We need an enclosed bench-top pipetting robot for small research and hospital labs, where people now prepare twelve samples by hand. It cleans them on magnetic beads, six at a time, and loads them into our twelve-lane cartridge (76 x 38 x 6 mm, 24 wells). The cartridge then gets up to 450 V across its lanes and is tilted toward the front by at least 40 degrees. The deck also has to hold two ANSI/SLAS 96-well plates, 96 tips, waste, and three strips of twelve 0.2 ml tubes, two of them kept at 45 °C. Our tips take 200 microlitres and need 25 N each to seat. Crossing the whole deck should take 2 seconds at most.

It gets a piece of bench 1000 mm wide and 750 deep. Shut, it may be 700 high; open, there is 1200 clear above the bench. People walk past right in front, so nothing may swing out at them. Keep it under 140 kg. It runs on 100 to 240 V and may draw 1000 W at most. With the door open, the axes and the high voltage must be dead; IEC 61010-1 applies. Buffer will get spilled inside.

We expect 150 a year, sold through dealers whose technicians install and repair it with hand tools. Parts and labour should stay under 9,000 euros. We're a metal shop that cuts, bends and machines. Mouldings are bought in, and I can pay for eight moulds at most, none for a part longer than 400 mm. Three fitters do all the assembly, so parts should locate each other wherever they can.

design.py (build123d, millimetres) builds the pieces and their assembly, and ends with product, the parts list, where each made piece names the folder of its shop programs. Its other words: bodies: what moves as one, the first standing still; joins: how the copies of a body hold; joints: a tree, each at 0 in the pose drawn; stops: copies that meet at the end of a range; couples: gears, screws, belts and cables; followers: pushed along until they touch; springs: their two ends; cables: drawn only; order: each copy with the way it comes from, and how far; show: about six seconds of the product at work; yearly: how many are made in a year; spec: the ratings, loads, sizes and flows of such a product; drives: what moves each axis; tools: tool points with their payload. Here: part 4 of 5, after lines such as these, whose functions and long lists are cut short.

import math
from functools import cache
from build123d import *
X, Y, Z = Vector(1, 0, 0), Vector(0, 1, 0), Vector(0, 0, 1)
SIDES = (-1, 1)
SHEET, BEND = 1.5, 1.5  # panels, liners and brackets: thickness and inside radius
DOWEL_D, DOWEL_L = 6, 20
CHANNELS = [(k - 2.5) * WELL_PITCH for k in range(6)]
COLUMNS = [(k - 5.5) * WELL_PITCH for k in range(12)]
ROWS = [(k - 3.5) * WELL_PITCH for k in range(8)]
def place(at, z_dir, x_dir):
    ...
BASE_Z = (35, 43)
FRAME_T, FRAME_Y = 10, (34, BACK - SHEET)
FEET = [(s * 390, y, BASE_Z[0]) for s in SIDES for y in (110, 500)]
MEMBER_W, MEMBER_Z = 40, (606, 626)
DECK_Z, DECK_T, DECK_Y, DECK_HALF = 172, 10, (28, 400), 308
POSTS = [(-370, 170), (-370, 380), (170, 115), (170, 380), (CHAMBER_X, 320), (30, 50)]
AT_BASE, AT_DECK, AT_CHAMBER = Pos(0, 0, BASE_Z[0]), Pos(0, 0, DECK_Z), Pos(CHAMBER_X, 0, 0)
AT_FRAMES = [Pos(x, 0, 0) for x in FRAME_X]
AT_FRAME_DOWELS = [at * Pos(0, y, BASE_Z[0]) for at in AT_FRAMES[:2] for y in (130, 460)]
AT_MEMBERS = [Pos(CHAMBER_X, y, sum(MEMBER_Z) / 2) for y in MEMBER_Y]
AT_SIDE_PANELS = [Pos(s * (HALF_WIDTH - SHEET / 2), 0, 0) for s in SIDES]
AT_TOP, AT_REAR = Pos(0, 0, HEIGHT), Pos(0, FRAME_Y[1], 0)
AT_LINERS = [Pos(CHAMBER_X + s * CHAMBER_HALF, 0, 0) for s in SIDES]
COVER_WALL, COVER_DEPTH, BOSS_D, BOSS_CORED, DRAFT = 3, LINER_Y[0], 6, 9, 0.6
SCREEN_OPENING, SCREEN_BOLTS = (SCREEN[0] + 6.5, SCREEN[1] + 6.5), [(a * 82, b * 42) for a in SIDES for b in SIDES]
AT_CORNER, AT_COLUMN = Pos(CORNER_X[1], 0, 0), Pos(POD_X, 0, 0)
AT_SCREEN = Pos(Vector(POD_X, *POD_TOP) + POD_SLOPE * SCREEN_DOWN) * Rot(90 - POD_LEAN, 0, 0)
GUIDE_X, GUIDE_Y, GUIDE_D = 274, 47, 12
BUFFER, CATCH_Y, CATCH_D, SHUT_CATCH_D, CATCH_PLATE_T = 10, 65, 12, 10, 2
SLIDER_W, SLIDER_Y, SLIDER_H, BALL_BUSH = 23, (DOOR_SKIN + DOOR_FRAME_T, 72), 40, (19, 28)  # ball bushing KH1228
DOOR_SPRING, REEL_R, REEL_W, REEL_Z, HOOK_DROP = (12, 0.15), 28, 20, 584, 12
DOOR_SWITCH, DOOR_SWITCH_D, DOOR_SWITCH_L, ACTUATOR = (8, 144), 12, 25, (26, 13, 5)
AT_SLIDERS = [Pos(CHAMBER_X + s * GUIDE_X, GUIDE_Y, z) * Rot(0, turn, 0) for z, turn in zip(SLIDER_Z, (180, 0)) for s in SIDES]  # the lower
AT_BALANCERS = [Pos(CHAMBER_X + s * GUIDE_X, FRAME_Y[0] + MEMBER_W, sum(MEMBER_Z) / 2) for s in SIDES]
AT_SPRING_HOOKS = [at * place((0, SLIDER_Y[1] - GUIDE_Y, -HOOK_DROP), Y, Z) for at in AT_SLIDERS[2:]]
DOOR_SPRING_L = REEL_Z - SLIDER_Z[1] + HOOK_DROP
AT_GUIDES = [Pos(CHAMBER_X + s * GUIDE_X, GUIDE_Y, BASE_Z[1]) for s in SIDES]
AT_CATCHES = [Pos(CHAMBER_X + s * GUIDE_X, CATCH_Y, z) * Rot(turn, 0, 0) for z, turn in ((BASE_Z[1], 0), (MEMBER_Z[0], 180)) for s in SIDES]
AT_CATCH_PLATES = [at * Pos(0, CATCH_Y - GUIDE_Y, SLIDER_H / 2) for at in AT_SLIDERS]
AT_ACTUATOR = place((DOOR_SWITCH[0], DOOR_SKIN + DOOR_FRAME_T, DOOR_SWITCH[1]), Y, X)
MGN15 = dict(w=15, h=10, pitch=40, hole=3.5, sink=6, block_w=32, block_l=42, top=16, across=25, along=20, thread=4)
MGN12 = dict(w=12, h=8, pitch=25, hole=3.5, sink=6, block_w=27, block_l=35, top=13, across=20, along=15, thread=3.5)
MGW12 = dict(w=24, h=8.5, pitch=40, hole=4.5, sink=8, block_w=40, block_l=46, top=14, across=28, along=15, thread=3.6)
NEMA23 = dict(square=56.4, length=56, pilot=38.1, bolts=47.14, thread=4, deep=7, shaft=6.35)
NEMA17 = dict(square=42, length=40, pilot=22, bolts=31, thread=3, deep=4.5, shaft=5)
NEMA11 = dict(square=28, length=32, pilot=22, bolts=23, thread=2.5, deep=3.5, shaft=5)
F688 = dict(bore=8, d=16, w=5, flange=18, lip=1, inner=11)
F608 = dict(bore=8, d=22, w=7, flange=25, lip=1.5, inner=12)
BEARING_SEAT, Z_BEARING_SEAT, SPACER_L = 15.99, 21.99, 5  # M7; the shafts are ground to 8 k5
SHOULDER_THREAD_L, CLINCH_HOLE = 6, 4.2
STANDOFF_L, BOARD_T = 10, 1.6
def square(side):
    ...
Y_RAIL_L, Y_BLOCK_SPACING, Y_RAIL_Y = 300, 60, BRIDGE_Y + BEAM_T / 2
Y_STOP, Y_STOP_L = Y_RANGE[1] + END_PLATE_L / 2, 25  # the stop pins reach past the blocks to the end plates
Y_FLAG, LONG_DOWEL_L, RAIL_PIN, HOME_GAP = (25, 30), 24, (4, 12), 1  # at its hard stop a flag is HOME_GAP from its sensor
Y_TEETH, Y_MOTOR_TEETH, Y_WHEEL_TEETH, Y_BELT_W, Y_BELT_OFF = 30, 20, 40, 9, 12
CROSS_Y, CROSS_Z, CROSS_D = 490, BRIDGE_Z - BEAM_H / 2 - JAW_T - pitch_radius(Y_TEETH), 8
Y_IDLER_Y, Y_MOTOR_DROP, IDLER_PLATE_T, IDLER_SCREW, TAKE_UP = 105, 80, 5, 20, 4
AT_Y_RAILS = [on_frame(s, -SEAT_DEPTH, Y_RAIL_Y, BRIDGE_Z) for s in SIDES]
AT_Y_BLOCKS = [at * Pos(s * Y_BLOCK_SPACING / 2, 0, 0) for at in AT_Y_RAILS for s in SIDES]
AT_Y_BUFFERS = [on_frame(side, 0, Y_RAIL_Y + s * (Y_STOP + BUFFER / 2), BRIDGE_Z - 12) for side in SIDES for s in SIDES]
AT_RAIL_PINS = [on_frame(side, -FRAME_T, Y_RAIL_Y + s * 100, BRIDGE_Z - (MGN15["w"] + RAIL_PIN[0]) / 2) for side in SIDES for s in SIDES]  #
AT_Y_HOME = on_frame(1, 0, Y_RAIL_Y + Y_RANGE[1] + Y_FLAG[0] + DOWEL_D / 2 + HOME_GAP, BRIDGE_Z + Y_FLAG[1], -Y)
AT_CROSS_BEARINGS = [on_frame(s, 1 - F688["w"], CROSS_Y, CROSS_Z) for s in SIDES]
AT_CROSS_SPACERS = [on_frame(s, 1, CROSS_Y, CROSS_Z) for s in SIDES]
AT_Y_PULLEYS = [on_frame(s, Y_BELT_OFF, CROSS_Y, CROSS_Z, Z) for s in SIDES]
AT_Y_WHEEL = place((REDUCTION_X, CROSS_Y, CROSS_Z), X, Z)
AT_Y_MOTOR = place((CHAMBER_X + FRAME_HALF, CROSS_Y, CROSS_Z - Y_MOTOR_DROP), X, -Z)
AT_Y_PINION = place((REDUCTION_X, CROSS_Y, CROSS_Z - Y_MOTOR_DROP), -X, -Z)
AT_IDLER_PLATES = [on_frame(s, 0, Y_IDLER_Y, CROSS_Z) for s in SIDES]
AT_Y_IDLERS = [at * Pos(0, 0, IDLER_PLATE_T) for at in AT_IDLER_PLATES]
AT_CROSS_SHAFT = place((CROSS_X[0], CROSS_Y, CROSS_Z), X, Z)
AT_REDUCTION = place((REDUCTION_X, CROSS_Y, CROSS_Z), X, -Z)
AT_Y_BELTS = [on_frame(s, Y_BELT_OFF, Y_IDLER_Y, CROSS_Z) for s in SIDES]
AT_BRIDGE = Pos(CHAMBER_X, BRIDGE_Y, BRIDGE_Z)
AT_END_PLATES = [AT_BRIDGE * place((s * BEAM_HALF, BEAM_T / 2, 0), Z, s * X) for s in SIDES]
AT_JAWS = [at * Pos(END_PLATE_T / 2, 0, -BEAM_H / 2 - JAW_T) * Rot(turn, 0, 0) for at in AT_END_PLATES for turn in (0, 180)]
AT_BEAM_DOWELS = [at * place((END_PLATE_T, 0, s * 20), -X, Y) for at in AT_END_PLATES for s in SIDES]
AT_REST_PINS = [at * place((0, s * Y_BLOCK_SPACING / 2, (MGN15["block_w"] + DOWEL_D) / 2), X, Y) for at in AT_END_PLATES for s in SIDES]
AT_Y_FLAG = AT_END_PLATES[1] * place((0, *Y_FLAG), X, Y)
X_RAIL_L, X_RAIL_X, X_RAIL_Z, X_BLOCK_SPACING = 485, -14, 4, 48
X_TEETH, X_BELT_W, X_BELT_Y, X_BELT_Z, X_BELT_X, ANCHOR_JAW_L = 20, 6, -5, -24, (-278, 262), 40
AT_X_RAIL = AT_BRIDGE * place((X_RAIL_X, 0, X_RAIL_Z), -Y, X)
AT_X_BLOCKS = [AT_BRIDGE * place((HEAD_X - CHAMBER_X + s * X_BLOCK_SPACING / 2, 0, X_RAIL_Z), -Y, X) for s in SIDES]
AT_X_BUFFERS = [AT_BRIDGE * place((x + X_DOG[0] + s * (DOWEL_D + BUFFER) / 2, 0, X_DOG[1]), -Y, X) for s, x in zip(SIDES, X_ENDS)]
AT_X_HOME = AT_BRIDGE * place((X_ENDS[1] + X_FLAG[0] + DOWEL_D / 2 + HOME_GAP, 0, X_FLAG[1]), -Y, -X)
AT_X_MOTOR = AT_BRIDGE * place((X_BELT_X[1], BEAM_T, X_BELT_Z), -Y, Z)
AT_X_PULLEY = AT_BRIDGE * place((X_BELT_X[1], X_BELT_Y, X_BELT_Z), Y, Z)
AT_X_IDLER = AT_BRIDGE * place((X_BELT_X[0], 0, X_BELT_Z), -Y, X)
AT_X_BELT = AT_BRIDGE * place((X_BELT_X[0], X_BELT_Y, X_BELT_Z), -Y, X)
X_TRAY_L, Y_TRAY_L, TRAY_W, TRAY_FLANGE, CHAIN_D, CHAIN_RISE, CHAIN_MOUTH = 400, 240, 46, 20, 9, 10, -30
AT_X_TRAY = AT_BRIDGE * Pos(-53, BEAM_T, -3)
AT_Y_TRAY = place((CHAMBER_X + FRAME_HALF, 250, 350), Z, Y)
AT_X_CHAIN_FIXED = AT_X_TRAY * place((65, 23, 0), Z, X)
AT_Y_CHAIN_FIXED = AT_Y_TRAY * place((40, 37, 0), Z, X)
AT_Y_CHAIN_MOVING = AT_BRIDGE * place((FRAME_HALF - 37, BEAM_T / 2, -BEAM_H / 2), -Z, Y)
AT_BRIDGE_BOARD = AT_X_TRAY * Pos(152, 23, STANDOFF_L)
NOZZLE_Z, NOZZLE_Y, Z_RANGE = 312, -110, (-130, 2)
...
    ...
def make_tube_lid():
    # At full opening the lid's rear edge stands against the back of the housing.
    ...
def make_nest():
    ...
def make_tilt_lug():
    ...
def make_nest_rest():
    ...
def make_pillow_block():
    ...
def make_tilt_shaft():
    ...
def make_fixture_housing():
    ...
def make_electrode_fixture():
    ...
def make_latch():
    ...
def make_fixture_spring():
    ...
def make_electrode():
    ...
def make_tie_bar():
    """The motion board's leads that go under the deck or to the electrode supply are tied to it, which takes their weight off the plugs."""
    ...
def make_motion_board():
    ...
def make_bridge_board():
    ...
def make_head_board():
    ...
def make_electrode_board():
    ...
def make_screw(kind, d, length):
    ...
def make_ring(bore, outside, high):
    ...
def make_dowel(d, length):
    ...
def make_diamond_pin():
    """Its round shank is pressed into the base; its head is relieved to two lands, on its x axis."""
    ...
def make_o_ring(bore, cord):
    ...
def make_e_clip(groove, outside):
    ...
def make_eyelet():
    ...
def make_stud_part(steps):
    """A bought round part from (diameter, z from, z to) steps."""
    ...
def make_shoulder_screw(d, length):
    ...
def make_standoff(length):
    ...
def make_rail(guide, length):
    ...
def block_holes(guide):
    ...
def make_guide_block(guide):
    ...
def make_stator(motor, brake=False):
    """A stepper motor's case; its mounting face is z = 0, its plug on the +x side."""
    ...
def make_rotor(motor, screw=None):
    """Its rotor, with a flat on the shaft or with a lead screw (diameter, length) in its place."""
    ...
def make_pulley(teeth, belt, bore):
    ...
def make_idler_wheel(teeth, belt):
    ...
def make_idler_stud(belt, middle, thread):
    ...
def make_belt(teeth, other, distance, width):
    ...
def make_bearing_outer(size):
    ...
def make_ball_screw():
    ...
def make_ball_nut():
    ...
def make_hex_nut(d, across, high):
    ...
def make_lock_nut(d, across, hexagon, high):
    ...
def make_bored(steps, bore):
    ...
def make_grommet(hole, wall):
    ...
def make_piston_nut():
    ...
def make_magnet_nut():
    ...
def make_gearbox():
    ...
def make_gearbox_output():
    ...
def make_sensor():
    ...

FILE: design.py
def make_chain_end():
    with BuildPart() as p:
        block((CHAIN_MOUTH, 8), about(7), (0, 2))
        block((CHAIN_MOUTH, -10), about(7), (0, CHAIN_RISE + 6.5))
        block((CHAIN_MOUTH, -10), about(5), about(5, CHAIN_RISE), CUT)
        bores([(s * 4, 0, 0) for s in SIDES], Z, 3.2, 2)
    return p.part


def socket_size(ways):
    """Length, width and height with the plug in."""
    return (2.5 * ways + 2.4, 5.8, 9.8) if ways <= XH_WAYS else (1.5 * ways + 3.7, 7.4, 17.6)


def make_socket(ways):
    length, width, high = socket_size(ways)
    with BuildPart() as p:
        block(about(length / 2), about(width / 2), (0, high))
        block(about(1), (width / 2 - 0.8, width), (3, high), CUT)  # keyway
    return p.part


def make_balancer():
    reel = spot(AT_BALANCERS[0], AT_SPRING_HOOKS[0] * Pos(DOOR_SPRING_L, 0, DOOR_SPRING[1] + REEL_R))
    with BuildPart() as p:
        block(about(18), (0, 3), about(8))
        block(about(8), (0, 16), (reel.Z, 8))
        rounds([reel - X * REEL_W / 2], X, 2 * REEL_R, REEL_W)
        bores([(s * 13, 0, 0) for s in SIDES], Y, 4.5, 3)
    return p.part


def make_door_spring():
    """The paid-out length of a balancer's tape, with the keyhole that hooks it to the door."""
    width, thick = DOOR_SPRING
    with BuildPart() as p:
        block((-7, DOOR_SPRING_L), about(width / 2), (0, thick))
        prism([slot((0, 0), (6, 0), 4.1), slot((7, 0), (8, 0), 7.5)], Z, (0, thick), CUT)
    return p.part


def make_guide_rod():
    top = MEMBER_Z[1] - BASE_Z[1]
    with BuildPart() as p:
        turned(shank(GUIDE_D, 0, top, 1))
        rounds([(0, 0, 0)], -Z, 8, BASE_T)
        with BuildSketch(Plane.XY.offset(top)):
            RegularPolygon(3, 6, major_radius=False)
        extrude(amount=-6, mode=CUT)
    return p.part


def make_actuator():
    with BuildPart() as p:
        block(about(ACTUATOR[0] / 2), about(ACTUATOR[1] / 2), (0, ACTUATOR[2]), radius=3)
        screw_holes(AT_ACTUATOR, clear=[ACTUATOR_SCREWS])
    return p.part


def make_screen():
    with BuildPart() as p:
        block(about(87), about(59), (-14, -COVER_WALL), radius=8)
        bores([(*q, -COVER_WALL) for q in SCREEN_BOLTS], -Z, 3, 7)
    return p.part


def make_case(size, here, screws, ribs=0):
    """A bought electronic unit, with a mounting flange at each end."""
    with BuildPart() as p:
        block(about(size[0] / 2), about(size[1] / 2), (0, size[2]), radius=2)
        if ribs:
            prism([rectangle(about(2.5, (k - (ribs - 1) / 2) * 9), (size[2] - 8, size[2])) for k in range(ribs)], Y, about(size[1]), CUT)
        block(about(size[0] / 2), about(size[1] / 2 + CASE_FLANGE[0]), (0, CASE_FLANGE[1]), radius=2)
        screw_holes(here, clear=[screws])
    return p.part


def make_fan():
    with BuildPart() as p:
        block(about(FAN[0] / 2), about(FAN[0] / 2), (0, FAN[1]), radius=5)
        bores([(0, 0, 0)], Z, FAN[0] - 4, FAN[1])
        rounds([(0, 0, 1)], Z, 34, FAN[1] - 2)
        with PolarLocations(0, 4, 45):
            Box(FAN[0] - 2, 3, 3, align=ON_END)
        with Locations(*[Rot(0, 0, k * 360 / 7) * Pos(28, 0, 14) * Rot(40, 0, 0) for k in range(7)]):
            Box(27, 20, 1.2)
        bores([(*q, 0) for q in square(FAN_BOLTS)], Z, 4.4, FAN[1])
    return p.part


def make_inlet():
    width, high = INLET_CUTOUT
    with BuildPart() as p:
        block(about(width / 2 + 2), about(high / 2 + 2), (0, 3), radius=2)
        block(about(width / 2), about(high / 2), (-32, 0))
        block(about(width / 2 + 0.6), about(5), (-SHEET - 3, -SHEET))
        prism(outline(mirrored([(12, 4), (12, 16), (7, 21)])), Z, (-14, 3), CUT)
        block(about(9), (-21, -9), (3, 6), radius=1)
    return p.part


def make_earth_lug():
    with BuildPart() as p:
        add(make_ring(4.3, 8, EARTH_LUG_T))
        block((3, 16), about(2), (0, EARTH_LUG_T))
        block((8, 16), about(2), (0, 4))
    return p.part


def make_cable_clamp(d):
    r, screw = d / 2 + CLAMP_WALL, d / 2 + CLAMP_FOOT[0]
    with BuildPart() as p:
        block((0, screw + 3.5), about(3), (0, CLAMP_FOOT[1]))
        prism(outline(mirrored([(r, 0), (r, 2 * r, r - 0.1)])), Y, about(3))
        bores([(0, -3, r)], Y, d, 6)
        bores([(screw, 0, 0)], Z, CLEARANCE[3], CLAMP_FOOT[1])
    return p.part


def make_pull_dowel(d, length):
    with BuildPart() as p:
        add(make_dowel(d, length))
        bores([(0, 0, length)], -Z, 0.6 * d, 1.5 * d)
    return p.part


def make_thrust_pin():
    """Its sleeve, and its pin as far aside as the cartridge pushes it."""
    (d, high), (sleeve, deep) = THRUST_PIN, THRUST_SLEEVE
    with BuildPart() as p:
        turned([(0, 0), (d / 2, 0), (d / 2, high, d / 2 - 0.2), (0, high)])
        add(Pos(-THRUST_PRELOAD, 0, -deep) * make_dowel(sleeve + 0.04, deep))
    return p.part


def make_heating_mat():
    with BuildPart() as p:
        block(about(HEAT_BLOCK[0] / 2 - 2), about(HEAT_BLOCK[1] / 2 - 1, HEAT_BLOCK_Y), (HEAT_EAR_Z[0] - 1.5, HEAT_EAR_Z[0]))
        block(about(10), about(5, HEAT_BLOCK_Y), (HEAT_EAR_Z[0] - 6, HEAT_EAR_Z[0] - 1.5))
    return p.part


def make_reagent_plate():
    def plan(inset):
        a, b = PLATE_SIZE[0] / 2 - inset, PLATE_SIZE[1] / 2 - inset
        cut = PLATE_CHAMFER - inset / 2
        return outline(mirrored([(a - cut, -b), (a, cut - b), (a, b, 3.2 - inset)]))

    with BuildPart() as p:
        prism(plan(0), Z, (0, 2.5))
        prism(plan(1.5), Z, (0, PLATE_SIZE[2]))
        prism(plan(2.5), Z, (0, PLATE_SIZE[2] - 1), CUT)
        block(about(COLUMNS[-1] + 4.5), about(ROWS[-1] + 4.5), (1, PLATE_SIZE[2]), radius=4.5)
        bores([(x, y, PLATE_SIZE[2]) for x in COLUMNS for y in ROWS], -Z, 7, 12)
    return p.part

def make_tube_strip():
    outside = [(TUBE_D / 2, TUBE_TOP), on_taper(TUBE_D), on_taper(TUBE_TIP)]
    tubes = [Pos(x, 0, 0) for x in COLUMNS]
    with BuildPart() as p:
        block(about(54), about(3.7), (TUBE_TOP - STRIP_T, TUBE_TOP))
        with Locations(*tubes):
            add(Solid.revolve(Plane.XZ * outline([(0, TUBE_TOP), *outside, (0, TUBE_TOP - TUBE_L)]), 360, Axis.Z))
        sink(Pos(0, 0, -TUBE_WALL), tubes, [(r - TUBE_WALL, z) for r, z in outside])
        bores([(x, y - SAMPLE_ROW, TUBE_TOP) for x, y in STRIP_KEYS], -Z, STRIP_KEY_D + 0.7, STRIP_T)
    return p.part


def make_cartridge():
    """Its cut corner, at the rear left, lets it past the thrust pin one way round only."""
    a, b = CARTRIDGE[0] / 2, CARTRIDGE[1] / 2
    with BuildPart() as p:
        prism(outline([(-a, -b, 3.5), (a, -b, 3.5), (a, b, 3.5), (CARTRIDGE_KEY - a, b, 3.5), (-a, b - CARTRIDGE_KEY, 3.5)]), Z, (-CARTRIDGE[2], 0))
        bores([(*q, 0) for q in WELLS], -Z, 4.2, 4.5)
    return p.part


def copies(places, piece):
    return [at * piece for at in places]


def fitted(name):
    """Every screw of that name, in its seat."""
    return [seat * make_screw(s.kind, s.d, s.length) for s in FASTENINGS if s.piece == name for seat in s.seats]


def socket_list():
    """Each socket's board, reference, copy, place and ways."""
    found = []
    for board, (at, sockets) in zip(("Motion board", "Bridge board", "Head board"), BOARDS):
        for reference, (ways, u, v) in sockets.items():
            piece = f"Socket {ways}-way"
            found.append((board, reference, f"{piece}-{sum(f[2].startswith(piece) for f in found) + 1}", at * Pos(u, v, BOARD_T), ways))
    return found


SOCKETS = socket_list()


def sockets(ways):
    return copies([at for *_, at, count in SOCKETS if count == ways], make_socket(ways))


AT_BEARINGS = AT_CROSS_BEARINGS + AT_TILT_BEARINGS
AT_SENSORS = [AT_Y_HOME, AT_X_HOME, AT_Z_HOME, AT_P_HOME, AT_M_HOME, AT_TILT_HOME, AT_LID_SENSOR]
AT_DOOR_SWITCH = place((DOOR_SWITCH[0], DECK_Y[0] - SHEET, DOOR_SWITCH[1]), -Y, X)
AT_STRIPPER_SPRINGS = [at * Pos(0, 0, BARREL_FOOT_Z - STRIPPER_Z[1]) for at in AT_STRIPPER_RODS]

if __name__ == "__main__":
    assembly = Compound(children=[
        AT_BASE * make_base_plate(),  # Base plate-1
        *copies([Pos(f) for f in FEET], make_stud_part([(50, -BASE_Z[0], -15), (30, -15, 0), (8, 0, BASE_T)])),  # Foot
        AT_FRAMES[0] * make_left_frame(),  # Left frame-1
        AT_FRAMES[1] * make_middle_frame(),  # Middle frame-1
        AT_FRAMES[2] * make_right_frame(),  # Right frame-1
        *copies(AT_FRAME_DOWELS[::2] + AT_BEAM_DOWELS, make_dowel(DOWEL_D, DOWEL_L)),  # Dowel
        *copies(AT_FRAME_DOWELS[1::2], make_diamond_pin()),  # Diamond pin
        AT_MEMBERS[0] * make_header(),  # Header-1
        AT_MEMBERS[1] * make_rear_member(),  # Rear member-1
        *copies([Pos(*q, BASE_Z[1]) for q in POSTS], make_deck_post()),  # Deck post
        *copies(AT_SIDE_PANELS, make_side_panel()),  # Side panel
        AT_TOP * make_top_panel(),  # Top panel-1
        AT_REAR * make_rear_panel(),  # Rear panel-1
        AT_LINERS[0] * make_left_liner(),  # Left liner-1
        AT_LINERS[1] * make_right_liner(),  # Right liner-1
        AT_CHAMBER * make_back_liner(),  # Back liner-1
        AT_CHAMBER * make_sill(),  # Sill-1
        AT_CORNER * make_upper_corner(),  # Upper corner-1
        AT_CORNER * make_corner_band(),  # Corner band-1
        AT_CORNER * make_lower_corner(),  # Lower corner-1
        AT_COLUMN * make_column_cover(),  # Column cover-1
        AT_COLUMN * make_pod(),  # Screen pod-1
        AT_COLUMN * make_pod_chin(),  # Pod chin-1
        AT_SCREEN * make_bezel(),  # Bezel-1
        AT_SCREEN * make_screen_rim(),  # Screen rim-1
        AT_SCREEN * make_screen(),  # Touch screen-1
        AT_CHAMBER * make_door_frame(),  # Door frame-1
        AT_CHAMBER * make_door_panel(),  # Door panel-1
        AT_CHAMBER * make_door_band(),  # Door band-1
        AT_CHAMBER * make_door_apron(),  # Door apron-1
        AT_CHAMBER * make_door_grip(),  # Door grip-1
        AT_CHAMBER * make_window(),  # Window-1
        *copies(AT_SLIDERS, make_door_slider()),  # Door slider
        *copies([at * Pos(0, 0, SLIDER_H / 2 - BALL_BUSH[1]) for at in AT_SLIDERS], make_ring(GUIDE_D + 0.02, BALL_BUSH[0] + 0.04, BALL_BUSH[1])),  # Ball bushing
        *copies(AT_GUIDES, make_guide_rod()),  # Door guide
        *copies(AT_BALANCERS, make_balancer()),  # Door balancer
        *copies(AT_SPRING_HOOKS, make_door_spring()),  # Door spring
        AT_DOOR_SWITCH * make_stud_part([(DOOR_SWITCH_D, -DOOR_SWITCH_L, 0), (15, 0, 1)]),  # Door switch-1
        AT_DOOR_SWITCH * Pos(0, 0, -SHEET - 6) * make_hex_nut(DOOR_SWITCH_D, 18, 6),  # Switch nut-1
        AT_ACTUATOR * make_actuator(),  # Door magnet-1
        *copies(AT_CATCHES[:2], make_stud_part([(4, -6, 0), (SHUT_CATCH_D, 0, BUFFER - CATCH_PLATE_T)])),  # Shut catch
        *copies(AT_CATCHES[2:], make_stud_part([(4, -6, 0), (CATCH_D, 0, BUFFER - CATCH_PLATE_T)])),  # Door catch
        *copies(AT_CATCH_PLATES, make_stud_part([(4, -6, 0), (CATCH_D, 0, CATCH_PLATE_T)])),  # Catch plate
        *copies(AT_X_BUFFERS + AT_Z_BUFFERS, make_stud_part([(4, -6, 0), (BUFFER, 0, BUFFER)])),  # Stop pin
        *copies(AT_Y_BUFFERS, make_stud_part([(4, -8, 0), (BUFFER, 0, Y_STOP_L)])),  # Long stop pin
        *copies(AT_RAIL_PINS, make_dowel(*RAIL_PIN)),  # Rail pin
        *copies(AT_Y_RAILS, make_rail(MGN15, Y_RAIL_L)),  # Y rail
        *copies(AT_Y_BLOCKS, make_guide_block(MGN15)),  # Y block
        AT_Y_MOTOR * make_stator(NEMA23),  # Y motor-1
        AT_Y_MOTOR * make_rotor(NEMA23),  # Y rotor-1
        AT_Y_PINION * make_pulley(Y_MOTOR_TEETH, Y_BELT_W, NEMA23["shaft"]),  # Y motor pulley-1
        AT_Y_WHEEL * make_pulley(Y_WHEEL_TEETH, Y_BELT_W, CROSS_D),  # Reduction pulley-1
        AT_REDUCTION * make_belt(Y_WHEEL_TEETH, Y_MOTOR_TEETH, Y_MOTOR_DROP, Y_BELT_W),  # Reduction belt-1
        AT_CROSS_SHAFT * make_cross_shaft(),  # Cross shaft-1
        *copies(AT_BEARINGS, make_bearing_outer(F688)),  # Bearing outer ring
        *copies(AT_BEARINGS, make_ring(F688["bore"], F688["inner"], F688["w"])),  # Bearing inner ring
        *copies(AT_CROSS_SPACERS + [AT_HEAD * Pos(*Z_SCREW, Z_PLATE_Z[1] + F608["lip"])] + AT_TILT_SPACERS, make_ring(8.1, 11, SPACER_L)),  # Spacer
        *copies(AT_Y_PULLEYS, make_pulley(Y_TEETH, Y_BELT_W, CROSS_D)),  # Y pulley
        *copies(AT_IDLER_PLATES, make_idler_plate()),  # Idler plate
        *copies(AT_Y_IDLERS, make_idler_stud(Y_BELT_W, Y_BELT_OFF - IDLER_PLATE_T, IDLER_PLATE_T - 0.2)),  # Y idler stud
        *copies(AT_Y_BELTS, make_idler_wheel(Y_TEETH, Y_BELT_W)),  # Y idler wheel
        *copies(AT_Y_BELTS, make_belt(Y_TEETH, Y_TEETH, CROSS_Y - Y_IDLER_Y, Y_BELT_W)),  # Y belt
        AT_Y_TRAY * make_y_chain_tray(),  # Y chain tray-1
        *copies([AT_Y_CHAIN_FIXED, AT_Y_CHAIN_MOVING, AT_X_CHAIN_FIXED, AT_X_CHAIN_MOVING, AT_Z_CHAIN_FIXED, AT_Z_CHAIN_MOVING], make_chain_end()),  # Chain end
        AT_BRIDGE * make_beam(),  # Beam-1
        *copies(AT_END_PLATES, make_end_plate()),  # End plate
        *copies([*AT_REST_PINS, AT_Y_FLAG], make_dowel(DOWEL_D, LONG_DOWEL_L)),  # Bridge pin
        *copies(AT_END_PLATES, make_bridge_shim()),  # Bridge shim
        *copies(AT_JAWS, make_belt_jaw()),  # Belt jaw
        AT_X_RAIL * make_rail(MGW12, X_RAIL_L),  # X rail-1
        *copies(AT_X_BLOCKS, make_guide_block(MGW12)),  # X block
        AT_X_MOTOR * make_stator(NEMA17),  # X motor-1
        AT_X_MOTOR * make_rotor(NEMA17),  # X rotor-1
        AT_X_PULLEY * make_pulley(X_TEETH, X_BELT_W, NEMA17["shaft"]),  # X pulley-1
        AT_X_IDLER * make_idler_stud(X_BELT_W, -X_BELT_Y, 6),  # X idler stud-1
        AT_X_BELT * make_idler_wheel(X_TEETH, X_BELT_W),  # X idler wheel-1
        AT_X_BELT * make_belt(X_TEETH, X_TEETH, X_BELT_X[1] - X_BELT_X[0], X_BELT_W),  # X belt-1
        AT_X_TRAY * make_x_chain_tray(),  # X chain tray-1
        AT_HEAD * make_carriage(),  # Carriage-1
        *copies(AT_X_PINS, make_dowel(DOWEL_D, DOWEL_L)),  # Carriage pin
        AT_HEAD * make_hood(),  # Hood-1
        AT_BELT_ANCHOR * make_belt_anchor(),  # Belt anchor-1
        AT_BELT_ANCHOR * make_anchor_jaw(),  # Anchor jaw-1
        AT_HEAD * make_z_bearing_plate(),  # Z bearing plate-1
        AT_CHAIN_ARM * make_chain_arm(),  # Chain arm-1
        AT_Z_RAIL * make_rail(MGN12, Z_RAIL_L),  # Z rail-1
        *copies(AT_Z_RAIL_PINS, make_dowel(*Z_RAIL_PIN)),  # Z rail pin
        *copies(AT_PLATE_DOWELS + AT_BLOCK_PINS, make_dowel(*HEAD_DOWEL)),  # Head dowel
        *copies(AT_Z_BLOCKS, make_guide_block(MGN12)),  # Z block
        AT_Z_MOTOR * make_stator(NEMA17, brake=True),  # Z motor-1
        AT_Z_MOTOR * make_rotor(NEMA17),  # Z rotor-1
        AT_Z_PINION * make_pulley(Z_TEETH, X_BELT_W, NEMA17["shaft"]),  # Z motor pulley-1
        AT_Z_PULLEY * make_pulley(Z_TEETH, X_BELT_W, F608["bore"]),  # Z screw pulley-1
        AT_Z_PULLEY * Rot(0, 0, 180) * make_belt(Z_TEETH, Z_TEETH, Z_SCREW[0] - Z_MOTOR[0], X_BELT_W),  # Z belt-1

        AT_Z_SCREW * make_ball_screw(),  # Ball screw-1
        AT_BALL_NUT * make_ball_nut(),  # Ball nut-1
        AT_Z_SCREW * Pos(0, 0, BALL_SCREW_THREAD[0]) * make_lock_nut(8, 13, 6.8, 9.2),  # Lock nut-1
        *copies(AT_Z_BEARINGS, make_bearing_outer(F608)),  # Z bearing outer ring
        *copies(AT_Z_BEARINGS, make_ring(F608["bore"], F608["inner"], F608["w"])),  # Z bearing inner ring
        AT_Z_SCREW * Pos(0, 0, F608["w"]) * make_ring(8.1, 11, 1),  # Bearing spacer-1
        AT_HEAD * make_z_slide(),  # Z slide-1
        AT_HEAD * make_slide_top(),  # Slide top-1
        AT_HEAD * make_shelf(),  # Shelf-1
        *copies(AT_SLIDE_DOWELS, make_pull_dowel(*SLIDE_DOWEL)),  # Slide dowel
        AT_HEAD * make_z_chain_bracket(),  # Z chain bracket-1
        *copies(AT_LOOM_CLAMPS, make_cable_clamp(LOOM_D)),  # Loom clamp
        *copies(AT_PAIR_CLAMPS, make_cable_clamp(PAIR_D)),  # Pair clamp
        AT_HEAD * make_cylinder_block(),  # Cylinder block-1
        *copies(AT_BARREL_DOWELS, make_dowel(*BARREL_DOWEL)),  # Barrel dowel
        *copies(AT_CHANNELS, make_nozzle()),  # Nozzle
        *copies([at * Pos(0, 0, NOZZLE_RING_Z) for at in AT_CHANNELS], make_o_ring(3.3, 1)),  # Nozzle O-ring
        *copies([at * Pos(0, 0, BARREL_Z[1] - SEAL_SEAT[1] / 2) for at in AT_CHANNELS], make_o_ring(3.8, 1)),  # Piston seal
        *copies([at * Pos(0, 0, BARREL_Z[0] + NOZZLE_SEAL_SEAT[1] / 2) for at in AT_CHANNELS], make_o_ring(3.8, 1)),  # Nozzle seal
        *copies([at * Pos(0, 0, PISTON_Z[0]) for at in AT_CHANNELS], make_piston()),  # Piston
        *copies(AT_PILLARS, make_pillar()),  # Pillar
        *copies([at * Pos(0, 0, z) for at in AT_PILLARS for z in PILLAR_CLIP_Z], make_e_clip(6, 12)),  # Pillar clip
        AT_HEAD * make_ram(),  # Ram-1
        *copies([at * Pos(0, 0, RAM_Z[0] - PILLAR_FOOT_Z) for at in AT_PILLARS], make_ring(PILLAR_D + 0.02, RAM_BUSH_D + 0.04, RAM_T)),  # Ram bush
        AT_HEAD * make_piston_comb(),  # Piston comb-1
        AT_P_MOTOR * make_stator(NEMA17),  # Piston motor-1
        AT_P_MOTOR * make_rotor(NEMA17, (8, P_SCREW_L)),  # Piston screw-1
        AT_P_NUT * make_piston_nut(),  # Piston nut-1
        AT_HEAD * make_stripper(),  # Stripper-1
        *copies(AT_STRIPPER_RODS, make_stripper_rod()),  # Stripper rod
        *copies(AT_STRIPPER_SPRINGS, make_stripper_spring()),  # Stripper spring
        *copies([at * Pos(0, 0, STRIPPER_CLIP_Z) * Rot(0, 0, 90) for at in AT_STRIPPER_RODS], make_e_clip(4, 9)),  # Stripper clip
        AT_HEAD * make_magnet_bracket(),  # Magnet bracket-1
        *copies(AT_M_BUSHES, make_ring(M_BUSH[0] + 0.04, M_BUSH[1] + 0.04, M_BUSH[2])),  # Magnet bush
        AT_M_MOTOR * make_stator(NEMA11),  # Magnet motor-1
        AT_M_MOTOR * make_rotor(NEMA11, (5, M_SCREW_L)),  # Magnet screw-1
        AT_M_NUT * make_magnet_nut(),  # Magnet nut-1
        AT_M_SLIDE * make_magnet_slide(),  # Magnet slide-1
        AT_M_SLIDE * make_magnet_yoke(),  # Magnet yoke-1
        *copies([*AT_MAGNETS, AT_HEATER * Pos(*LID_CATCH, LID_Z - MAGNET[1])], make_dowel(*MAGNET)),  # Magnet
        *copies(AT_M_RODS, make_stud_part([(5, -9.5, 0), (M_BUSH[0], 0, M_ROD_L), (10, M_ROD_L, M_ROD_L + 4.5)])),  # Magnet guide
        AT_DECK * make_deck(),  # Deck-1
        *copies([Pos(q - Z * DECK_T) for q in PLATE_PINS], make_dowel(PIN_D, 16)),  # Plate pin
        *copies([Pos(q - Z * DECK_T) for q in PLATE_KEYS], make_dowel(PIN_D, 22)),  # Plate key
        *copies(AT_FENCES, make_plate_fence()),  # Plate fence
        *copies([Pos(q - Z * DECK_T) for q in CARRIER_PINS], make_dowel(PIN_D, 16)),  # Carrier pin
        *copies(AT_LOCATORS, make_locator()),  # Locator
        AT_CARRIER * make_tip_carrier(),  # Tip carrier-1
        AT_SHEATHS * make_sheath_holder(),  # Sheath holder-1
        AT_BIN * make_bin_hanger(),  # Bin hanger-1
        AT_BIN * make_waste_bin(),  # Waste bin-1
        AT_TANK * make_liquid_container(),  # Liquid container-1
        AT_TANK * make_container_lid(),  # Container lid-1
        AT_HEATER * make_heater_housing(),  # Heater housing-1
        AT_HEATER * make_heat_block(),  # Heat block-1
        AT_HEATER * make_heating_mat(),  # Heating mat-1
        *copies([AT_HEATER * Pos(s * HEAT_EAR_X, HEAT_BLOCK_Y, HEAT_EAR_Z[1]) for s in SIDES], make_ring(3.2, 6, -HEAT_EAR_Z[1])),  # Insulating spacer
        *copies([AT_HEATER * Pos(*q, HEATER[2] + STRIP_KEY_Z[0]) for q in STRIP_KEYS], make_dowel(STRIP_KEY_D, STRIP_KEY_Z[1] - STRIP_KEY_Z[0])),  # Strip key
        AT_HEATER * make_tube_lid(),  # Tube lid-1
        *copies(AT_LID_PIVOTS + AT_LATCH_SCREWS + AT_SPRING_HOOKS, make_shoulder_screw(4, SHOULDER_L)),  # Shoulder screw
        AT_NEST * make_nest(),  # Cartridge nest-1
        *copies(AT_LUGS, make_tilt_lug()),  # Tilt lug
        AT_REST * make_nest_rest(),  # Nest rest-1
        AT_REST * place((0, LEVEL_SCREW_Y, 0), -Z, X) * make_hex_nut(LEVEL_SCREW.d, 8, 4.7),  # Level nut-1
        *copies(AT_PILLOWS, make_pillow_block()),  # Pillow block
        AT_TILT * make_tilt_shaft(),  # Tilt shaft-1
        AT_GEARBOX * make_gearbox(),  # Tilt gear motor-1
        AT_GEARBOX * make_gearbox_output(),  # Tilt output-1
        AT_NEST * make_fixture_housing(),  # Fixture housing-1
        AT_NEST * make_electrode_fixture(),  # Electrode fixture-1
        *copies(AT_HINGE_PINS, make_shoulder_screw(*HINGE_PIN)),  # Hinge pin
        AT_LATCH_POST * make_shoulder_screw(*LATCH_POST),  # Latch post-1
        AT_THRUST_PIN * make_thrust_pin(),  # Thrust pin-1
        AT_FIXTURE_SPRING * make_fixture_spring(),  # Fixture spring-1
        *copies(AT_CABLE_CLAMPS, make_cable_clamp(LEAD_D)),  # Cable clamp
        AT_NEST * make_latch(),  # Latch-1
        *copies([at * Pos(0, 0, LATCH_T) for at in AT_LATCH_SCREWS], make_ring(4.3, 9, SHOULDER_L - LATCH_T)),  # Wave washer
        AT_ELECTRODE_BOARD * make_electrode_board(),  # Electrode board-1
        *copies(AT_BOARD_DOWELS, make_dowel(*BOARD_DOWEL)),  # Board dowel
        *copies(AT_ELECTRODES, make_electrode()),  # Electrode
        *copies([AT_ELECTRODE_BOARD * Pos(*q, 0) for q in ELECTRODE_PADS], make_eyelet()),  # Eyelet
        *copies(AT_PLATES, make_reagent_plate()),  # Reagent plate
        *copies([AT_HEATER * Pos(0, y, 0) for y in (*HEAT_ROWS, SAMPLE_ROW)], make_tube_strip()),  # Tube strip
        AT_CARTRIDGE * make_cartridge(),  # Cartridge-1
        *copies(AT_SENSORS, make_sensor()),  # Proximity sensor
        AT_CARTRIDGE_SENSOR * make_sensor(),  # Cartridge sensor-1
        AT_FIXTURE_SENSOR * make_stud_part([(FIXTURE_SENSOR[0], -FIXTURE_SENSOR[1], 0)]),  # Fixture sensor-1
        AT_FIXTURE_SENSOR * Pos(0, 0, 0.3 - NEST_T - 2.5) * make_hex_nut(FIXTURE_SENSOR[0], 8, 2.5),  # Sensor nut-1
        AT_MOTION_BOARD * make_motion_board(),  # Motion board-1
        AT_BRIDGE_BOARD * make_bridge_board(),  # Bridge board-1
        AT_HEAD_BOARD * make_head_board(),  # Head board-1
        *sockets(2),  # Socket 2-way
        *sockets(3),  # Socket 3-way
        *sockets(4),  # Socket 4-way
        *sockets(5),  # Socket 5-way
        *sockets(6),  # Socket 6-way
        *sockets(7),  # Socket 7-way
        *sockets(8),  # Socket 8-way
        *sockets(18),  # Socket 18-way
        *sockets(24),  # Socket 24-way
        *copies(AT_STANDOFFS, make_standoff(STANDOFF_L)),  # Standoff
        *copies(AT_TIE_STANDOFFS, make_standoff(TIE_BAR_RISE)),  # Tall standoff
        *copies(sum(AT_CLINCH_NUTS, []), make_bored([(CLINCH_HOLE, -0.9, 0), (6.3, 0, 1.5)], 3)),  # Clinch nut
        AT_TIE_BAR * make_tie_bar(),  # Tie bar-1
        *copies(AT_FRAME_GROMMETS, make_grommet(GROMMET_HOLES[0], FRAME_T)),  # Frame grommet
        AT_LINER_GROMMET * make_grommet(GROMMET_HOLES[1], SHEET),  # Liner grommet-1
        AT_SUPPLY * make_case(SUPPLY, AT_SUPPLY, SUPPLY_SCREWS),  # Power supply-1
        AT_COMPUTER * make_case(COMPUTER, AT_COMPUTER, COMPUTER_SCREWS, 11),  # Computer-1
        AT_HV * make_case(HV_MODULE, AT_HV, HV_SCREWS),  # Electrode supply-1
        AT_FAN * make_fan(),  # Fan-1
        *copies([AT_FAN * Pos(*q, FAN[1]) for q in square(FAN_BOLTS)], make_lock_nut(4, 7, 3.2, 5)),  # Fan nut
        AT_INLET * make_inlet(),  # Mains inlet-1
        *copies([at * Pos(0, 0, -SHEET) for at in AT_PANEL_EARTHS], make_stud_part([(4, 0, 10)])),  # Earth stud
        *copies(AT_BASE_EARTHS + AT_PANEL_EARTHS, make_ring(4.3, 8, LOCK_WASHER_T)),  # Toothed washer
        *copies([at * Pos(0, 0, LOCK_WASHER_T) for at in AT_BASE_EARTHS + AT_PANEL_EARTHS], make_earth_lug()),  # Earth lug
        *copies([at * Pos(0, 0, EARTH_SCREW.grip) for at in AT_PANEL_EARTHS], make_hex_nut(4, 7, 3.2)),  # Earth nut
        *fitted("Button screw M2.5x6"),  # Button screw M2.5x6
        *fitted("Button screw M3x6"),  # Button screw M3x6
        *fitted("Button screw M3x8"),  # Button screw M3x8
        *fitted("Button screw M4x8"),  # Button screw M4x8
        *fitted("Button screw M4x35"),  # Button screw M4x35
        *fitted("Cap screw M2.5x10"),  # Cap screw M2.5x10
        *fitted("Cap screw M2.5x25"),  # Cap screw M2.5x25
        *fitted("Cap screw M3x6"),  # Cap screw M3x6
        *fitted("Cap screw M3x8"),  # Cap screw M3x8
        *fitted("Cap screw M3x10"),  # Cap screw M3x10
        *fitted("Cap screw M3x12"),  # Cap screw M3x12
        *fitted("Cap screw M3x16"),  # Cap screw M3x16
        *fitted("Cap screw M3x25"),  # Cap screw M3x25
        *fitted("Cap screw M4x8"),  # Cap screw M4x8
        *fitted("Cap screw M4x12"),  # Cap screw M4x12
        *fitted("Cap screw M4x16"),  # Cap screw M4x16
        *fitted("Cap screw M4x20"),  # Cap screw M4x20
        *fitted("Cap screw M4x25"),  # Cap screw M4x25
        *fitted("Cap screw M5x20"),  # Cap screw M5x20
        *fitted("Countersunk screw M3x8"),  # Countersunk screw M3x8
        *fitted("Countersunk screw M3x10"),  # Countersunk screw M3x10
        *fitted("Countersunk screw M4x16"),  # Countersunk screw M4x16
        *fitted("Countersunk screw M4x20"),  # Countersunk screw M4x20
        *fitted("Countersunk screw M5x20"),  # Countersunk screw M5x20
        *fitted("Countersunk screw M6x20"),  # Countersunk screw M6x20
        *fitted("Set screw M3x4"),  # Set screw M3x4
        *fitted("Set screw M4x6"),  # Set screw M4x6
        *fitted("Set screw M5x30"),  # Set screw M5x30
        *fitted("Tapping screw 2.9x9.5"),  # Tapping screw 2.9x9.5
        *fitted("Tapping screw 2.9x13"),  # Tapping screw 2.9x13
        *fitted("Tapping screw 2.9x16"),  # Tapping screw 2.9x16
    ])


# ---- The product's description
ALUMINIUM, STAINLESS = "aluminium 6061-T6", "stainless steel 304"
CREAM, GREY, PALE, GREEN, WHITE = "#e6e1d2 paint", "#7d7e82 paint", "#c2c8d2 paint", "#8a9444 paint", "#e9e7e2 paint"
ANODISED = "aluminium"


def made(material, finish, *names):
    return {name: {"folder": name.lower().replace(" ", "_"), "material": material, "finish": finish} for name in names}


def bought(name, material, finish, grams=None, threads=(), **more):
    return {"bought": name, "material": material, "finish": finish, **({"grams": grams} if grams else {}), **({"threads": list(threads)} if threads else {}), **more}


def thread(d, start, way, length, male=False, pitch=None):
    return {"male": male, "d": d, "pitch": pitch or PITCH[d], "from": list(Vector(start)), "to": list(Vector(start) + way * length)}


def stud(d, length):
    return thread(d, (0, 0, 0), -Z, length, True)


def guide_unit(axis, name, guide, rail_grams, block_grams):
    return {f"{axis} rail": bought(name, "steel", "steel", rail_grams),
            f"{axis} block": bought(name, "steel", "steel", block_grams, [thread(3, q, -Z, guide["thread"] + 0.5) for q in block_holes(guide)])}


def motor_unit(case, rotor, name, motor, case_grams, rotor_grams):
    bolts = [thread(motor["thread"], (*q, 0), -Z, motor["deep"]) for q in square(motor["bolts"])]
    return {case: bought(name, "steel", "blackened steel", case_grams, bolts), rotor: bought(name, "steel", "steel", rotor_grams)}


def pulley_unit(teeth, belt, bore):
    return bought(f"GT2 timing pulley, {teeth} teeth, belt {belt}, bore {bore}", "aluminium", "aluminium", None, [thread(3, (bore / 2, 0, pulley_hub_z(belt)), X, 7.5 + (bore > 7) - bore / 2)])


P_UNIT = "stepper motor NEMA 17, 24 V 1.2 A, 0.3 N m, with lead screw Tr8x2 and flange nut"
M_UNIT = "stepper motor NEMA 11, 24 V 0.7 A, 0.06 N m, with lead screw Tr5x2 and nut"
BALANCER = "tape sash balancer with clock spring, 31 N, 450 stroke, 100 000 cycles"
T_UNIT = "stepper motor NEMA 17, 24 V 1.2 A, 0.3 N m, with self-locking worm gearbox 30:1, hollow output 8"
PIECES = {
    **made("mild steel S235", "zinc steel", "Base plate"),
    **made(ALUMINIUM, ANODISED, "Left frame", "Middle frame", "Right frame", "Header", "Rear member", "Deck post", "Beam", "End plate", "Belt jaw", "Carriage",
           "Belt anchor", "Anchor jaw", "Z bearing plate", "Z slide", "Slide top", "Shelf", "Ram", "Deck", "Locator", "Tip carrier", "Sheath holder", "Heater housing",
           "Tilt lug", "Pillow block", "Fixture housing", "Electrode fixture", "Door frame", "Door slider", "Magnet bracket", "Magnet slide", "Plate fence", "Nest rest", "Z chain bracket"),
    **made(ALUMINIUM, "black anodised", "Heat block", "Cartridge nest"),
    **made("steel DC01", CREAM, "Side panel", "Top panel", "Rear panel"),
    **made("steel DC01", WHITE, "Left liner", "Right liner", "Back liner", "Sill"),
    **made("galvanised steel DX51D", "zinc steel", "X chain tray", "Y chain tray", "Chain arm", "Bin hanger", "Tie bar"),
    **made("aluminium 5052-H32", GREEN, "Hood"),
    **made("ABS", CREAM, "Upper corner", "Lower corner", "Column cover", "Pod chin", "Bezel"),
    **made("ABS", GREY, "Corner band", "Screen pod"),
    **made("PA12", GREEN, "Screen rim"),
    **made("ABS", PALE, "Door panel"), **made("ABS", GREY, "Door band"), **made("ABS", CREAM, "Door apron"), **made("ABS", "#c3cc84 paint", "Door grip"),
    **made("acrylic", "smoked clear", "Window"),
    **made("acetal (POM)", "white plastic", "Cylinder block"),
    **made("HDPE", "black plastic", "Liquid container"),
    **made("stainless steel 303", "stainless steel", "Cross shaft", "Tilt shaft", "Nozzle", "Piston", "Pillar", "Stripper rod"),
    **made(STAINLESS, "stainless steel", "Piston comb", "Stripper", "Waste bin", "Container lid", "Latch", "Idler plate", "Bridge shim", "Stripper spring", "Fixture spring"),
    **made("stainless steel 430", "stainless steel", "Tube lid", "Magnet yoke"),
    **made("platinum", "stainless steel", "Electrode"),
    **made("FR4", "green", "Motion board", "Bridge board", "Head board", "Electrode board"),

    **{s.piece: {"bought": s.standard} for s in FASTENINGS},
    **guide_unit("Y", "linear guide MGN15, rail 300", MGN15, 315, 59), **guide_unit("X", "linear guide MGW12, rail 485", MGW12, 720, 71), **guide_unit("Z", "linear guide MGN12, rail 210", MGN12, 135, 34),
    **motor_unit("Y motor", "Y rotor", "stepper motor NEMA 23, flange tapped M4, 24 V 1.5 A, 1 N m", NEMA23, 520, 180),
    **motor_unit("X motor", "X rotor", "stepper motor NEMA 17, 24 V 1.5 A, 0.5 N m", NEMA17, 230, 70),
    **motor_unit("Z motor", "Z rotor", "stepper motor NEMA 17, 24 V 1.2 A, 0.3 N m, with 24 V 4 W power-off brake", NEMA17, 450, 70),
    **motor_unit("Piston motor", "Piston screw", P_UNIT, NEMA17, 230, 95),
    "Piston nut": bought(P_UNIT, "brass", "brass", 14, [thread(P_NUT_SCREWS.d, (s * LEAD_NUT_BOLT, 0, 0), Z, LEAD_NUT_T) for s in SIDES]),
    **motor_unit("Magnet motor", "Magnet screw", M_UNIT, NEMA11, 90, 30), "Magnet nut": bought(M_UNIT, "brass", "brass", 5),
    "Tilt gear motor": bought(T_UNIT, "aluminium", "blackened steel", 560, [thread(3, (0, y, z), -X, 6) for y, z in GEARBOX_BOLTS]), "Tilt output": bought(T_UNIT, "steel", "steel", 35),
    "Ball screw": bought("ball screw 10x4 with flanged nut", "steel", "steel", 120, [thread(8, (0, 0, BALL_SCREW_THREAD[0]), Z, BALL_SCREW_THREAD[1], True, 1)]),
    "Ball nut": bought("ball screw 10x4 with flanged nut", "steel", "steel", 140),
    "Lock nut": {"bought": "ISO10511 M8x1"}, "Bearing spacer": bought("ground spacer 8x11x1", "steel", "steel"),
    "Bearing outer ring": bought("flanged ball bearing F688ZZ", "steel", "steel", 3.5), "Bearing inner ring": bought("flanged ball bearing F688ZZ", "steel", "steel", 1.5),
    "Z bearing outer ring": bought("flanged ball bearing F608ZZ", "steel", "steel", 9), "Z bearing inner ring": bought("flanged ball bearing F608ZZ", "steel", "steel", 4),
    "Spacer": bought("spacer 8x11x5", "steel", "steel"),
    "Y motor pulley": pulley_unit(Y_MOTOR_TEETH, Y_BELT_W, NEMA23["shaft"]), "Reduction pulley": pulley_unit(Y_WHEEL_TEETH, Y_BELT_W, CROSS_D),
    "Y pulley": pulley_unit(Y_TEETH, Y_BELT_W, CROSS_D), "X pulley": pulley_unit(X_TEETH, X_BELT_W, NEMA17["shaft"]),
    "Z motor pulley": pulley_unit(Z_TEETH, X_BELT_W, NEMA17["shaft"]), "Z screw pulley": pulley_unit(Z_TEETH, X_BELT_W, F608["bore"]),
    "Y idler stud": bought("GT2 idler, 30 teeth, ball bearings, M5 stud", "steel", "steel", None, [stud(5, IDLER_PLATE_T - 0.2)]),
    "Y idler wheel": bought("GT2 idler, 30 teeth, ball bearings, M5 stud", "aluminium", "aluminium"),
    "X idler stud": bought("GT2 idler, 20 teeth, ball bearings, M5 stud", "steel", "steel", None, [stud(5, 6)]),
    "X idler wheel": bought("GT2 idler, 20 teeth, ball bearings, M5 stud", "aluminium", "aluminium"),
    # The X and Y belts are cut from open belt, and their ends meet in the grooved jaws. They are drawn closed, and all belts and pulleys without teeth
    **{name: bought(f"timing belt GT2, {length} x {width}", "rubber", "black rubber") for name, length, width in (("Reduction belt", 220, 9), ("Y belt", 830, 9), ("X belt", 1120, 6), ("Z belt", 232, 6))},
    "Chain end": bought("end bracket of cable chain 10x10, R28 or R38", "PA6", "black plastic"),
    "Stop pin": bought("stop pin 10x10, steel in a urethane coat, with M4 stud", "steel", "black rubber", 5, [stud(4, 6)]),
    "Long stop pin": bought("stop pin 10x25, steel in a urethane coat, with M4 stud", "steel", "black rubber", 12, [stud(4, 8)]),
    "Foot": bought("rubber machine foot 50x35 with M8x8 stud", "rubber", "black rubber", 90, [thread(8, (0, 0, 0), Z, BASE_T, True)]),
    "Door guide": bought("hardened chromed shaft 12x583 with an M8x8 stud and a hexagon socket", "steel", "chrome", 518, [stud(8, BASE_T)]),
    "Ball bushing": bought("linear ball bushing KH1228", "steel", "steel", 19),
    "Door balancer": bought(BALANCER, "steel", "zinc steel", 190), "Door spring": bought(BALANCER, "stainless spring steel 301", "stainless steel", flexible=True),
    "Door catch": bought("pot magnet 12x8 in a rubber cap, with M4 stud, 20 N", "steel", "black rubber", 6, [stud(4, 6)]),
    "Shut catch": bought("pot magnet 10x8 in a rubber cap, with M4 stud, 12 N", "steel", "black rubber", 4, [stud(4, 6)]),
    "Catch plate": bought("steel strike disc 12x2 with M4 stud", "steel", "zinc steel", None, [stud(4, 6)]),
    "Door switch": bought("coded magnetic safety switch M12x1, two separate contacts, 30 V 0.2 A", "brass", "chrome", 16, [thread(DOOR_SWITCH_D, (0, 0, 0), -Z, DOOR_SWITCH_L, True, 1)]),
    "Switch nut": {"bought": "ISO4035 M12x1"},
    "Door magnet": bought("coded actuator 26x13x5 for the safety switch", "plastic", "black plastic", 6), "Magnet": {"bought": "MAGNET 6x3"},
    "Magnet bush": bought("sintered bronze bush 6x10x20", "bronze", "bronze"),
    "Magnet guide": bought("shoulder screw ISO 7379 6x60, M5", "steel", "steel", None, [stud(5, 9.5)]),
    "Shoulder screw": bought("shoulder screw 4x2.6, M3", "stainless steel", "stainless steel", None, [stud(3, SHOULDER_THREAD_L)]),
    "Nozzle O-ring": {"bought": "ORING 3.3x1", "material": "rubber FKM"}, **dict.fromkeys(("Piston seal", "Nozzle seal"), {"bought": "ORING 3.8x1", "material": "rubber FKM"}),
    "Pillar clip": {"bought": "DIN6799 6"}, "Stripper clip": {"bought": "DIN6799 4"},
    "Wave washer": bought("curved spring washer 4.3x9x0.15, 1 high, 6 N at 0.6", "stainless spring steel 301", "stainless steel", 0.06),
    "Ram bush": bought("sintered bronze bush 8x12x20", "bronze", "bronze"),
    **dict.fromkeys(("Plate pin", "Carrier pin"), {"bought": "ISO2338 5x16"}), "Plate key": {"bought": "ISO2338 5x22"}, "Strip key": {"bought": "ISO2338 2.5x10"},
    **dict.fromkeys(("Dowel", "Carriage pin"), {"bought": "ISO2338 6x20"}), "Bridge pin": {"bought": "ISO2338 6x24"}, "Rail pin": {"bought": "ISO2338 4x12"},
    **dict.fromkeys(("Barrel dowel", "Head dowel"), {"bought": "ISO2338 3x16"}), "Z rail pin": {"bought": "ISO2338 3x10"}, "Board dowel": {"bought": "ISO2338 2.5x6"},
    "Slide dowel": bought("pull dowel DIN 7979 4x16", "steel", "steel"), "Diamond pin": bought("diamond locating pin, hardened, shank 6 m6 x 8, head 5.95 x 12", "steel", "steel"),
    **{name: bought(f"shoulder screw {d}x{length}, M3", "stainless steel", "stainless steel", None, [stud(3, SHOULDER_THREAD_L)]) for name, (d, length) in (("Hinge pin", HINGE_PIN), ("Latch post", LATCH_POST))},
    "Thrust pin": bought("side thrust pin 3x4, sealed, in a press-in sleeve 6x7, 10 N", "steel", "steel", 0.6), "Level nut": {"bought": "ISO4032 M5"},
    "Eyelet": bought("tubular rivet DIN 7340 A 1x0.2x2, tinned", "brass", "brass"),
    "Insulating spacer": bought("PEEK spacer 3.2x6x2", "plastic", "#c8b48c plastic"),
    "Heating mat": bought("self-adhesive heating mat 24 V 30 W with thermistor, thermostat and thermal fuse", "silicone", "#b5502a plastic"),
    "Proximity sensor": bought("inductive proximity sensor 8x7.5x23, 3 mm on all metals, 24 V, NPN open collector", "plastic", "#d8742a plastic"),
    "Cartridge sensor": bought("reflective optical sensor 8x7.5x23, side view, 24 V, NPN open collector", "plastic", "black plastic"),
    "Fixture sensor": bought("inductive proximity sensor M5x0.5, 1.5 mm on all metals, 24 V, NPN open collector", "stainless steel", "stainless steel", 4,
                             [thread(FIXTURE_SENSOR[0], (0, 0, 0), -Z, FIXTURE_SENSOR[1], True, FINE_PITCH)]),
    "Sensor nut": {"bought": "ISO4035 M5x0.5"}, "Clinch nut": {"bought": "CLINCH M3"}, "Earth stud": {"bought": "STUD M4x10"}, "Fan nut": {"bought": "ISO10511 M4"},
    "Frame grommet": bought("split grommet for a hole of 44 in a wall of 10", "rubber", "black rubber"), "Liner grommet": bought("split grommet for a hole of 30 in a wall of 1.5", "rubber", "black rubber"),
    "Touch screen": bought("6.5 inch touch screen, 12 V 6 W", "glass", "#8f9a86 plastic", 330, [thread(3, (*q, -COVER_WALL), -Z, 7) for q in SCREEN_BOLTS]),
    "Power supply": bought("enclosed power supply, 100 to 240 V in, 24 V 200 W out, current-limited", "aluminium", "aluminium", 720),
    "Computer": bought("fanless box computer, 24 V 30 W", "aluminium", "dark grey paint", 1400),
    "Electrode supply": bought("shielded high-voltage module, 24 V in, 0 to 500 V 2 mA out, current-limited", "aluminium", "aluminium", 180),
    "Fan": bought("fan 92x25, 24 V 3 W", "plastic", "black plastic", 100),
    "Mains inlet": bought("snap-in IEC C14 inlet with filter, switch and 250 V fuses, T 4 A at 230 V or T 8 A at 115 V", "plastic", "black plastic", 70),
    "Earth lug": bought("ring terminal M4", "brass", "brass"), "Earth nut": {"bought": "ISO4032 M4"},
    "Toothed washer": bought("toothed lock washer DIN 6798 A4.3", "steel", "zinc steel"),
    **{name: bought(f"cable clamp for {d:g} mm, M3", "PA6", "white plastic") for name, d in (("Cable clamp", LEAD_D), ("Pair clamp", PAIR_D), ("Loom clamp", LOOM_D))},
    "Standoff": bought("hexagon standoff M3x10, male and female", "brass", "brass", None, [stud(3, 6), thread(3, (0, 0, STANDOFF_L), -Z, 6)]),
    "Tall standoff": bought("hexagon standoff M3x40, male and female", "brass", "brass", None, [stud(3, 6), thread(3, (0, 0, TIE_BAR_RISE), -Z, 6)]),
    **{f"Socket {ways}-way": bought(f"{'JST XH' if ways <= XH_WAYS else 'Micro-Fit 3.0'} keyed socket with plug, {ways} ways", "PA6", "white plastic") for ways in sorted({count for *_, count in SOCKETS})},
    "Reagent plate": bought("96-well reagent plate, ANSI/SLAS", "PP", "clear", 60, prop=True),
    "Tube strip": bought("strip of twelve 0.2 ml tubes", "PP", "clear", prop=True),
    "Cartridge": bought("twelve-lane sample cartridge", "acrylic", "#23202c plastic", prop=True),
}
PIECES["Nozzle"]["threads"] = [thread(NOZZLE_THREAD[0], (0, 0, BARREL_Z[0] + NOZZLE_RELIEF[1]), Z, NOZZLE_THREAD[1] - NOZZLE_RELIEF[1], True)]
PIECES["Cylinder block"]["threads"] = [thread(NOZZLE_THREAD[0], (x, NOZZLE_Y, BARREL_Z[0] + NOZZLE_SEAL_SEAT[1]), Z, NOZZLE_THREAD[1]) for x in CHANNELS]
PIECES["Cartridge nest"]["threads"] = [thread(FIXTURE_SENSOR[0], spot(AT_NEST, AT_FIXTURE_SENSOR), -Z, NEST_T - 0.3, pitch=FINE_PITCH)]
PIECES["Nest rest"]["threads"] = [thread(LEVEL_SCREW.d, (0, LEVEL_SCREW_Y, 0), Z, REST[2])]


def names(*items):
    """Copies from names ("Beam"), numbered names (("Spacer", 1, 2)) and screw patterns."""
    found = []
    for item in items:
        found += item.copies if isinstance(item, Screws) else [f"{item}-1"] if isinstance(item, str) else [f"{item[0]}-{k}" for k in item[1:]]
    return found


def each(piece, count):
    return (piece, *range(1, count + 1))


def sockets_on(board):
    return [name for on, _, name, *_ in SOCKETS if on == board]


BODIES = {
    "frame": names("Base plate"),
    "door": names("Door frame", "Door panel", "Door band", "Door apron", "Door grip", "Window", "Door magnet", each("Door slider", 4), each("Ball bushing", 4),
                  each("Catch plate", 4), ("Shoulder screw", 5, 6)),
    "y rotor": names("Y rotor", "Y motor pulley"),
    "cross shaft": names("Cross shaft", "Reduction pulley", each("Y pulley", 2), each("Spacer", 2), each("Bearing inner ring", 2)),
    "left idler": names(("Y idler wheel", 1)),
    "right idler": names(("Y idler wheel", 2)),
    "bridge": names("Beam", each("End plate", 2), each("Y block", 4), each("Belt jaw", 4), "X rail", "X motor", "X idler stud", "X belt", "X chain tray", ("Chain end", 2, 3),
                    ("Dowel", 3, 4, 5, 6), each("Bridge pin", 5), each("Bridge shim", 2), ("Stop pin", 1, 2), ("Clinch nut", *range(3, 9)), ("Proximity sensor", 2), "Bridge board",
                    ("Standoff", 11, 12, 13, 14)) + sockets_on("Bridge board"),
    "x rotor": names("X rotor", "X pulley"),
    "x idler": names("X idler wheel"),
    "carriage": names("Carriage", "Hood", each("X block", 2), "Belt anchor", "Anchor jaw", "Z bearing plate", "Chain arm", ("Chain end", 4, 5), "Z rail", "Z motor", "Z belt", each("Z bearing outer ring", 2),
                      each("Z rail pin", 2), ("Head dowel", 1, 2), ("Loom clamp", 1, 2),
                      each("Carriage pin", 2), ("Stop pin", 3, 4), ("Clinch nut", *range(9, 15)), ("Proximity sensor", 3), "Head board", ("Standoff", 7, 8, 9, 10)) + sockets_on("Head board"),
    "z rotor": names("Z rotor", "Z motor pulley"),
    "z screw": names("Ball screw", "Z screw pulley", "Lock nut", "Bearing spacer", ("Spacer", 3), each("Z bearing inner ring", 2)),
    "z slide": names("Z slide", each("Z block", 2), "Slide top", "Shelf", "Ball nut", "Cylinder block", each("Nozzle", 6), each("Nozzle O-ring", 6), each("Piston seal", 6), each("Nozzle seal", 6), each("Pillar", 2),
                     each("Pillar clip", 4), each("Barrel dowel", 2), "Piston motor", ("Proximity sensor", 4, 5), each("Stripper spring", 2), "Magnet bracket", each("Magnet bush", 2), "Magnet motor",
                     each("Slide dowel", 4), ("Head dowel", 3, 4), "Z chain bracket", ("Chain end", 6), ("Loom clamp", 3), each("Pair clamp", 2), ("Cable clamp", 3)),
    "piston screw": names("Piston screw"),
    "ram": names("Ram", each("Ram bush", 2), "Piston comb", "Piston nut", each("Piston", 6)),
    "stripper": names("Stripper", each("Stripper rod", 2), each("Stripper clip", 2)),
    "magnet screw": names("Magnet screw"),
    "magnet": names("Magnet slide", "Magnet yoke", "Magnet nut", each("Magnet", 6), each("Magnet guide", 2)),
    "tube lid": names("Tube lid"),
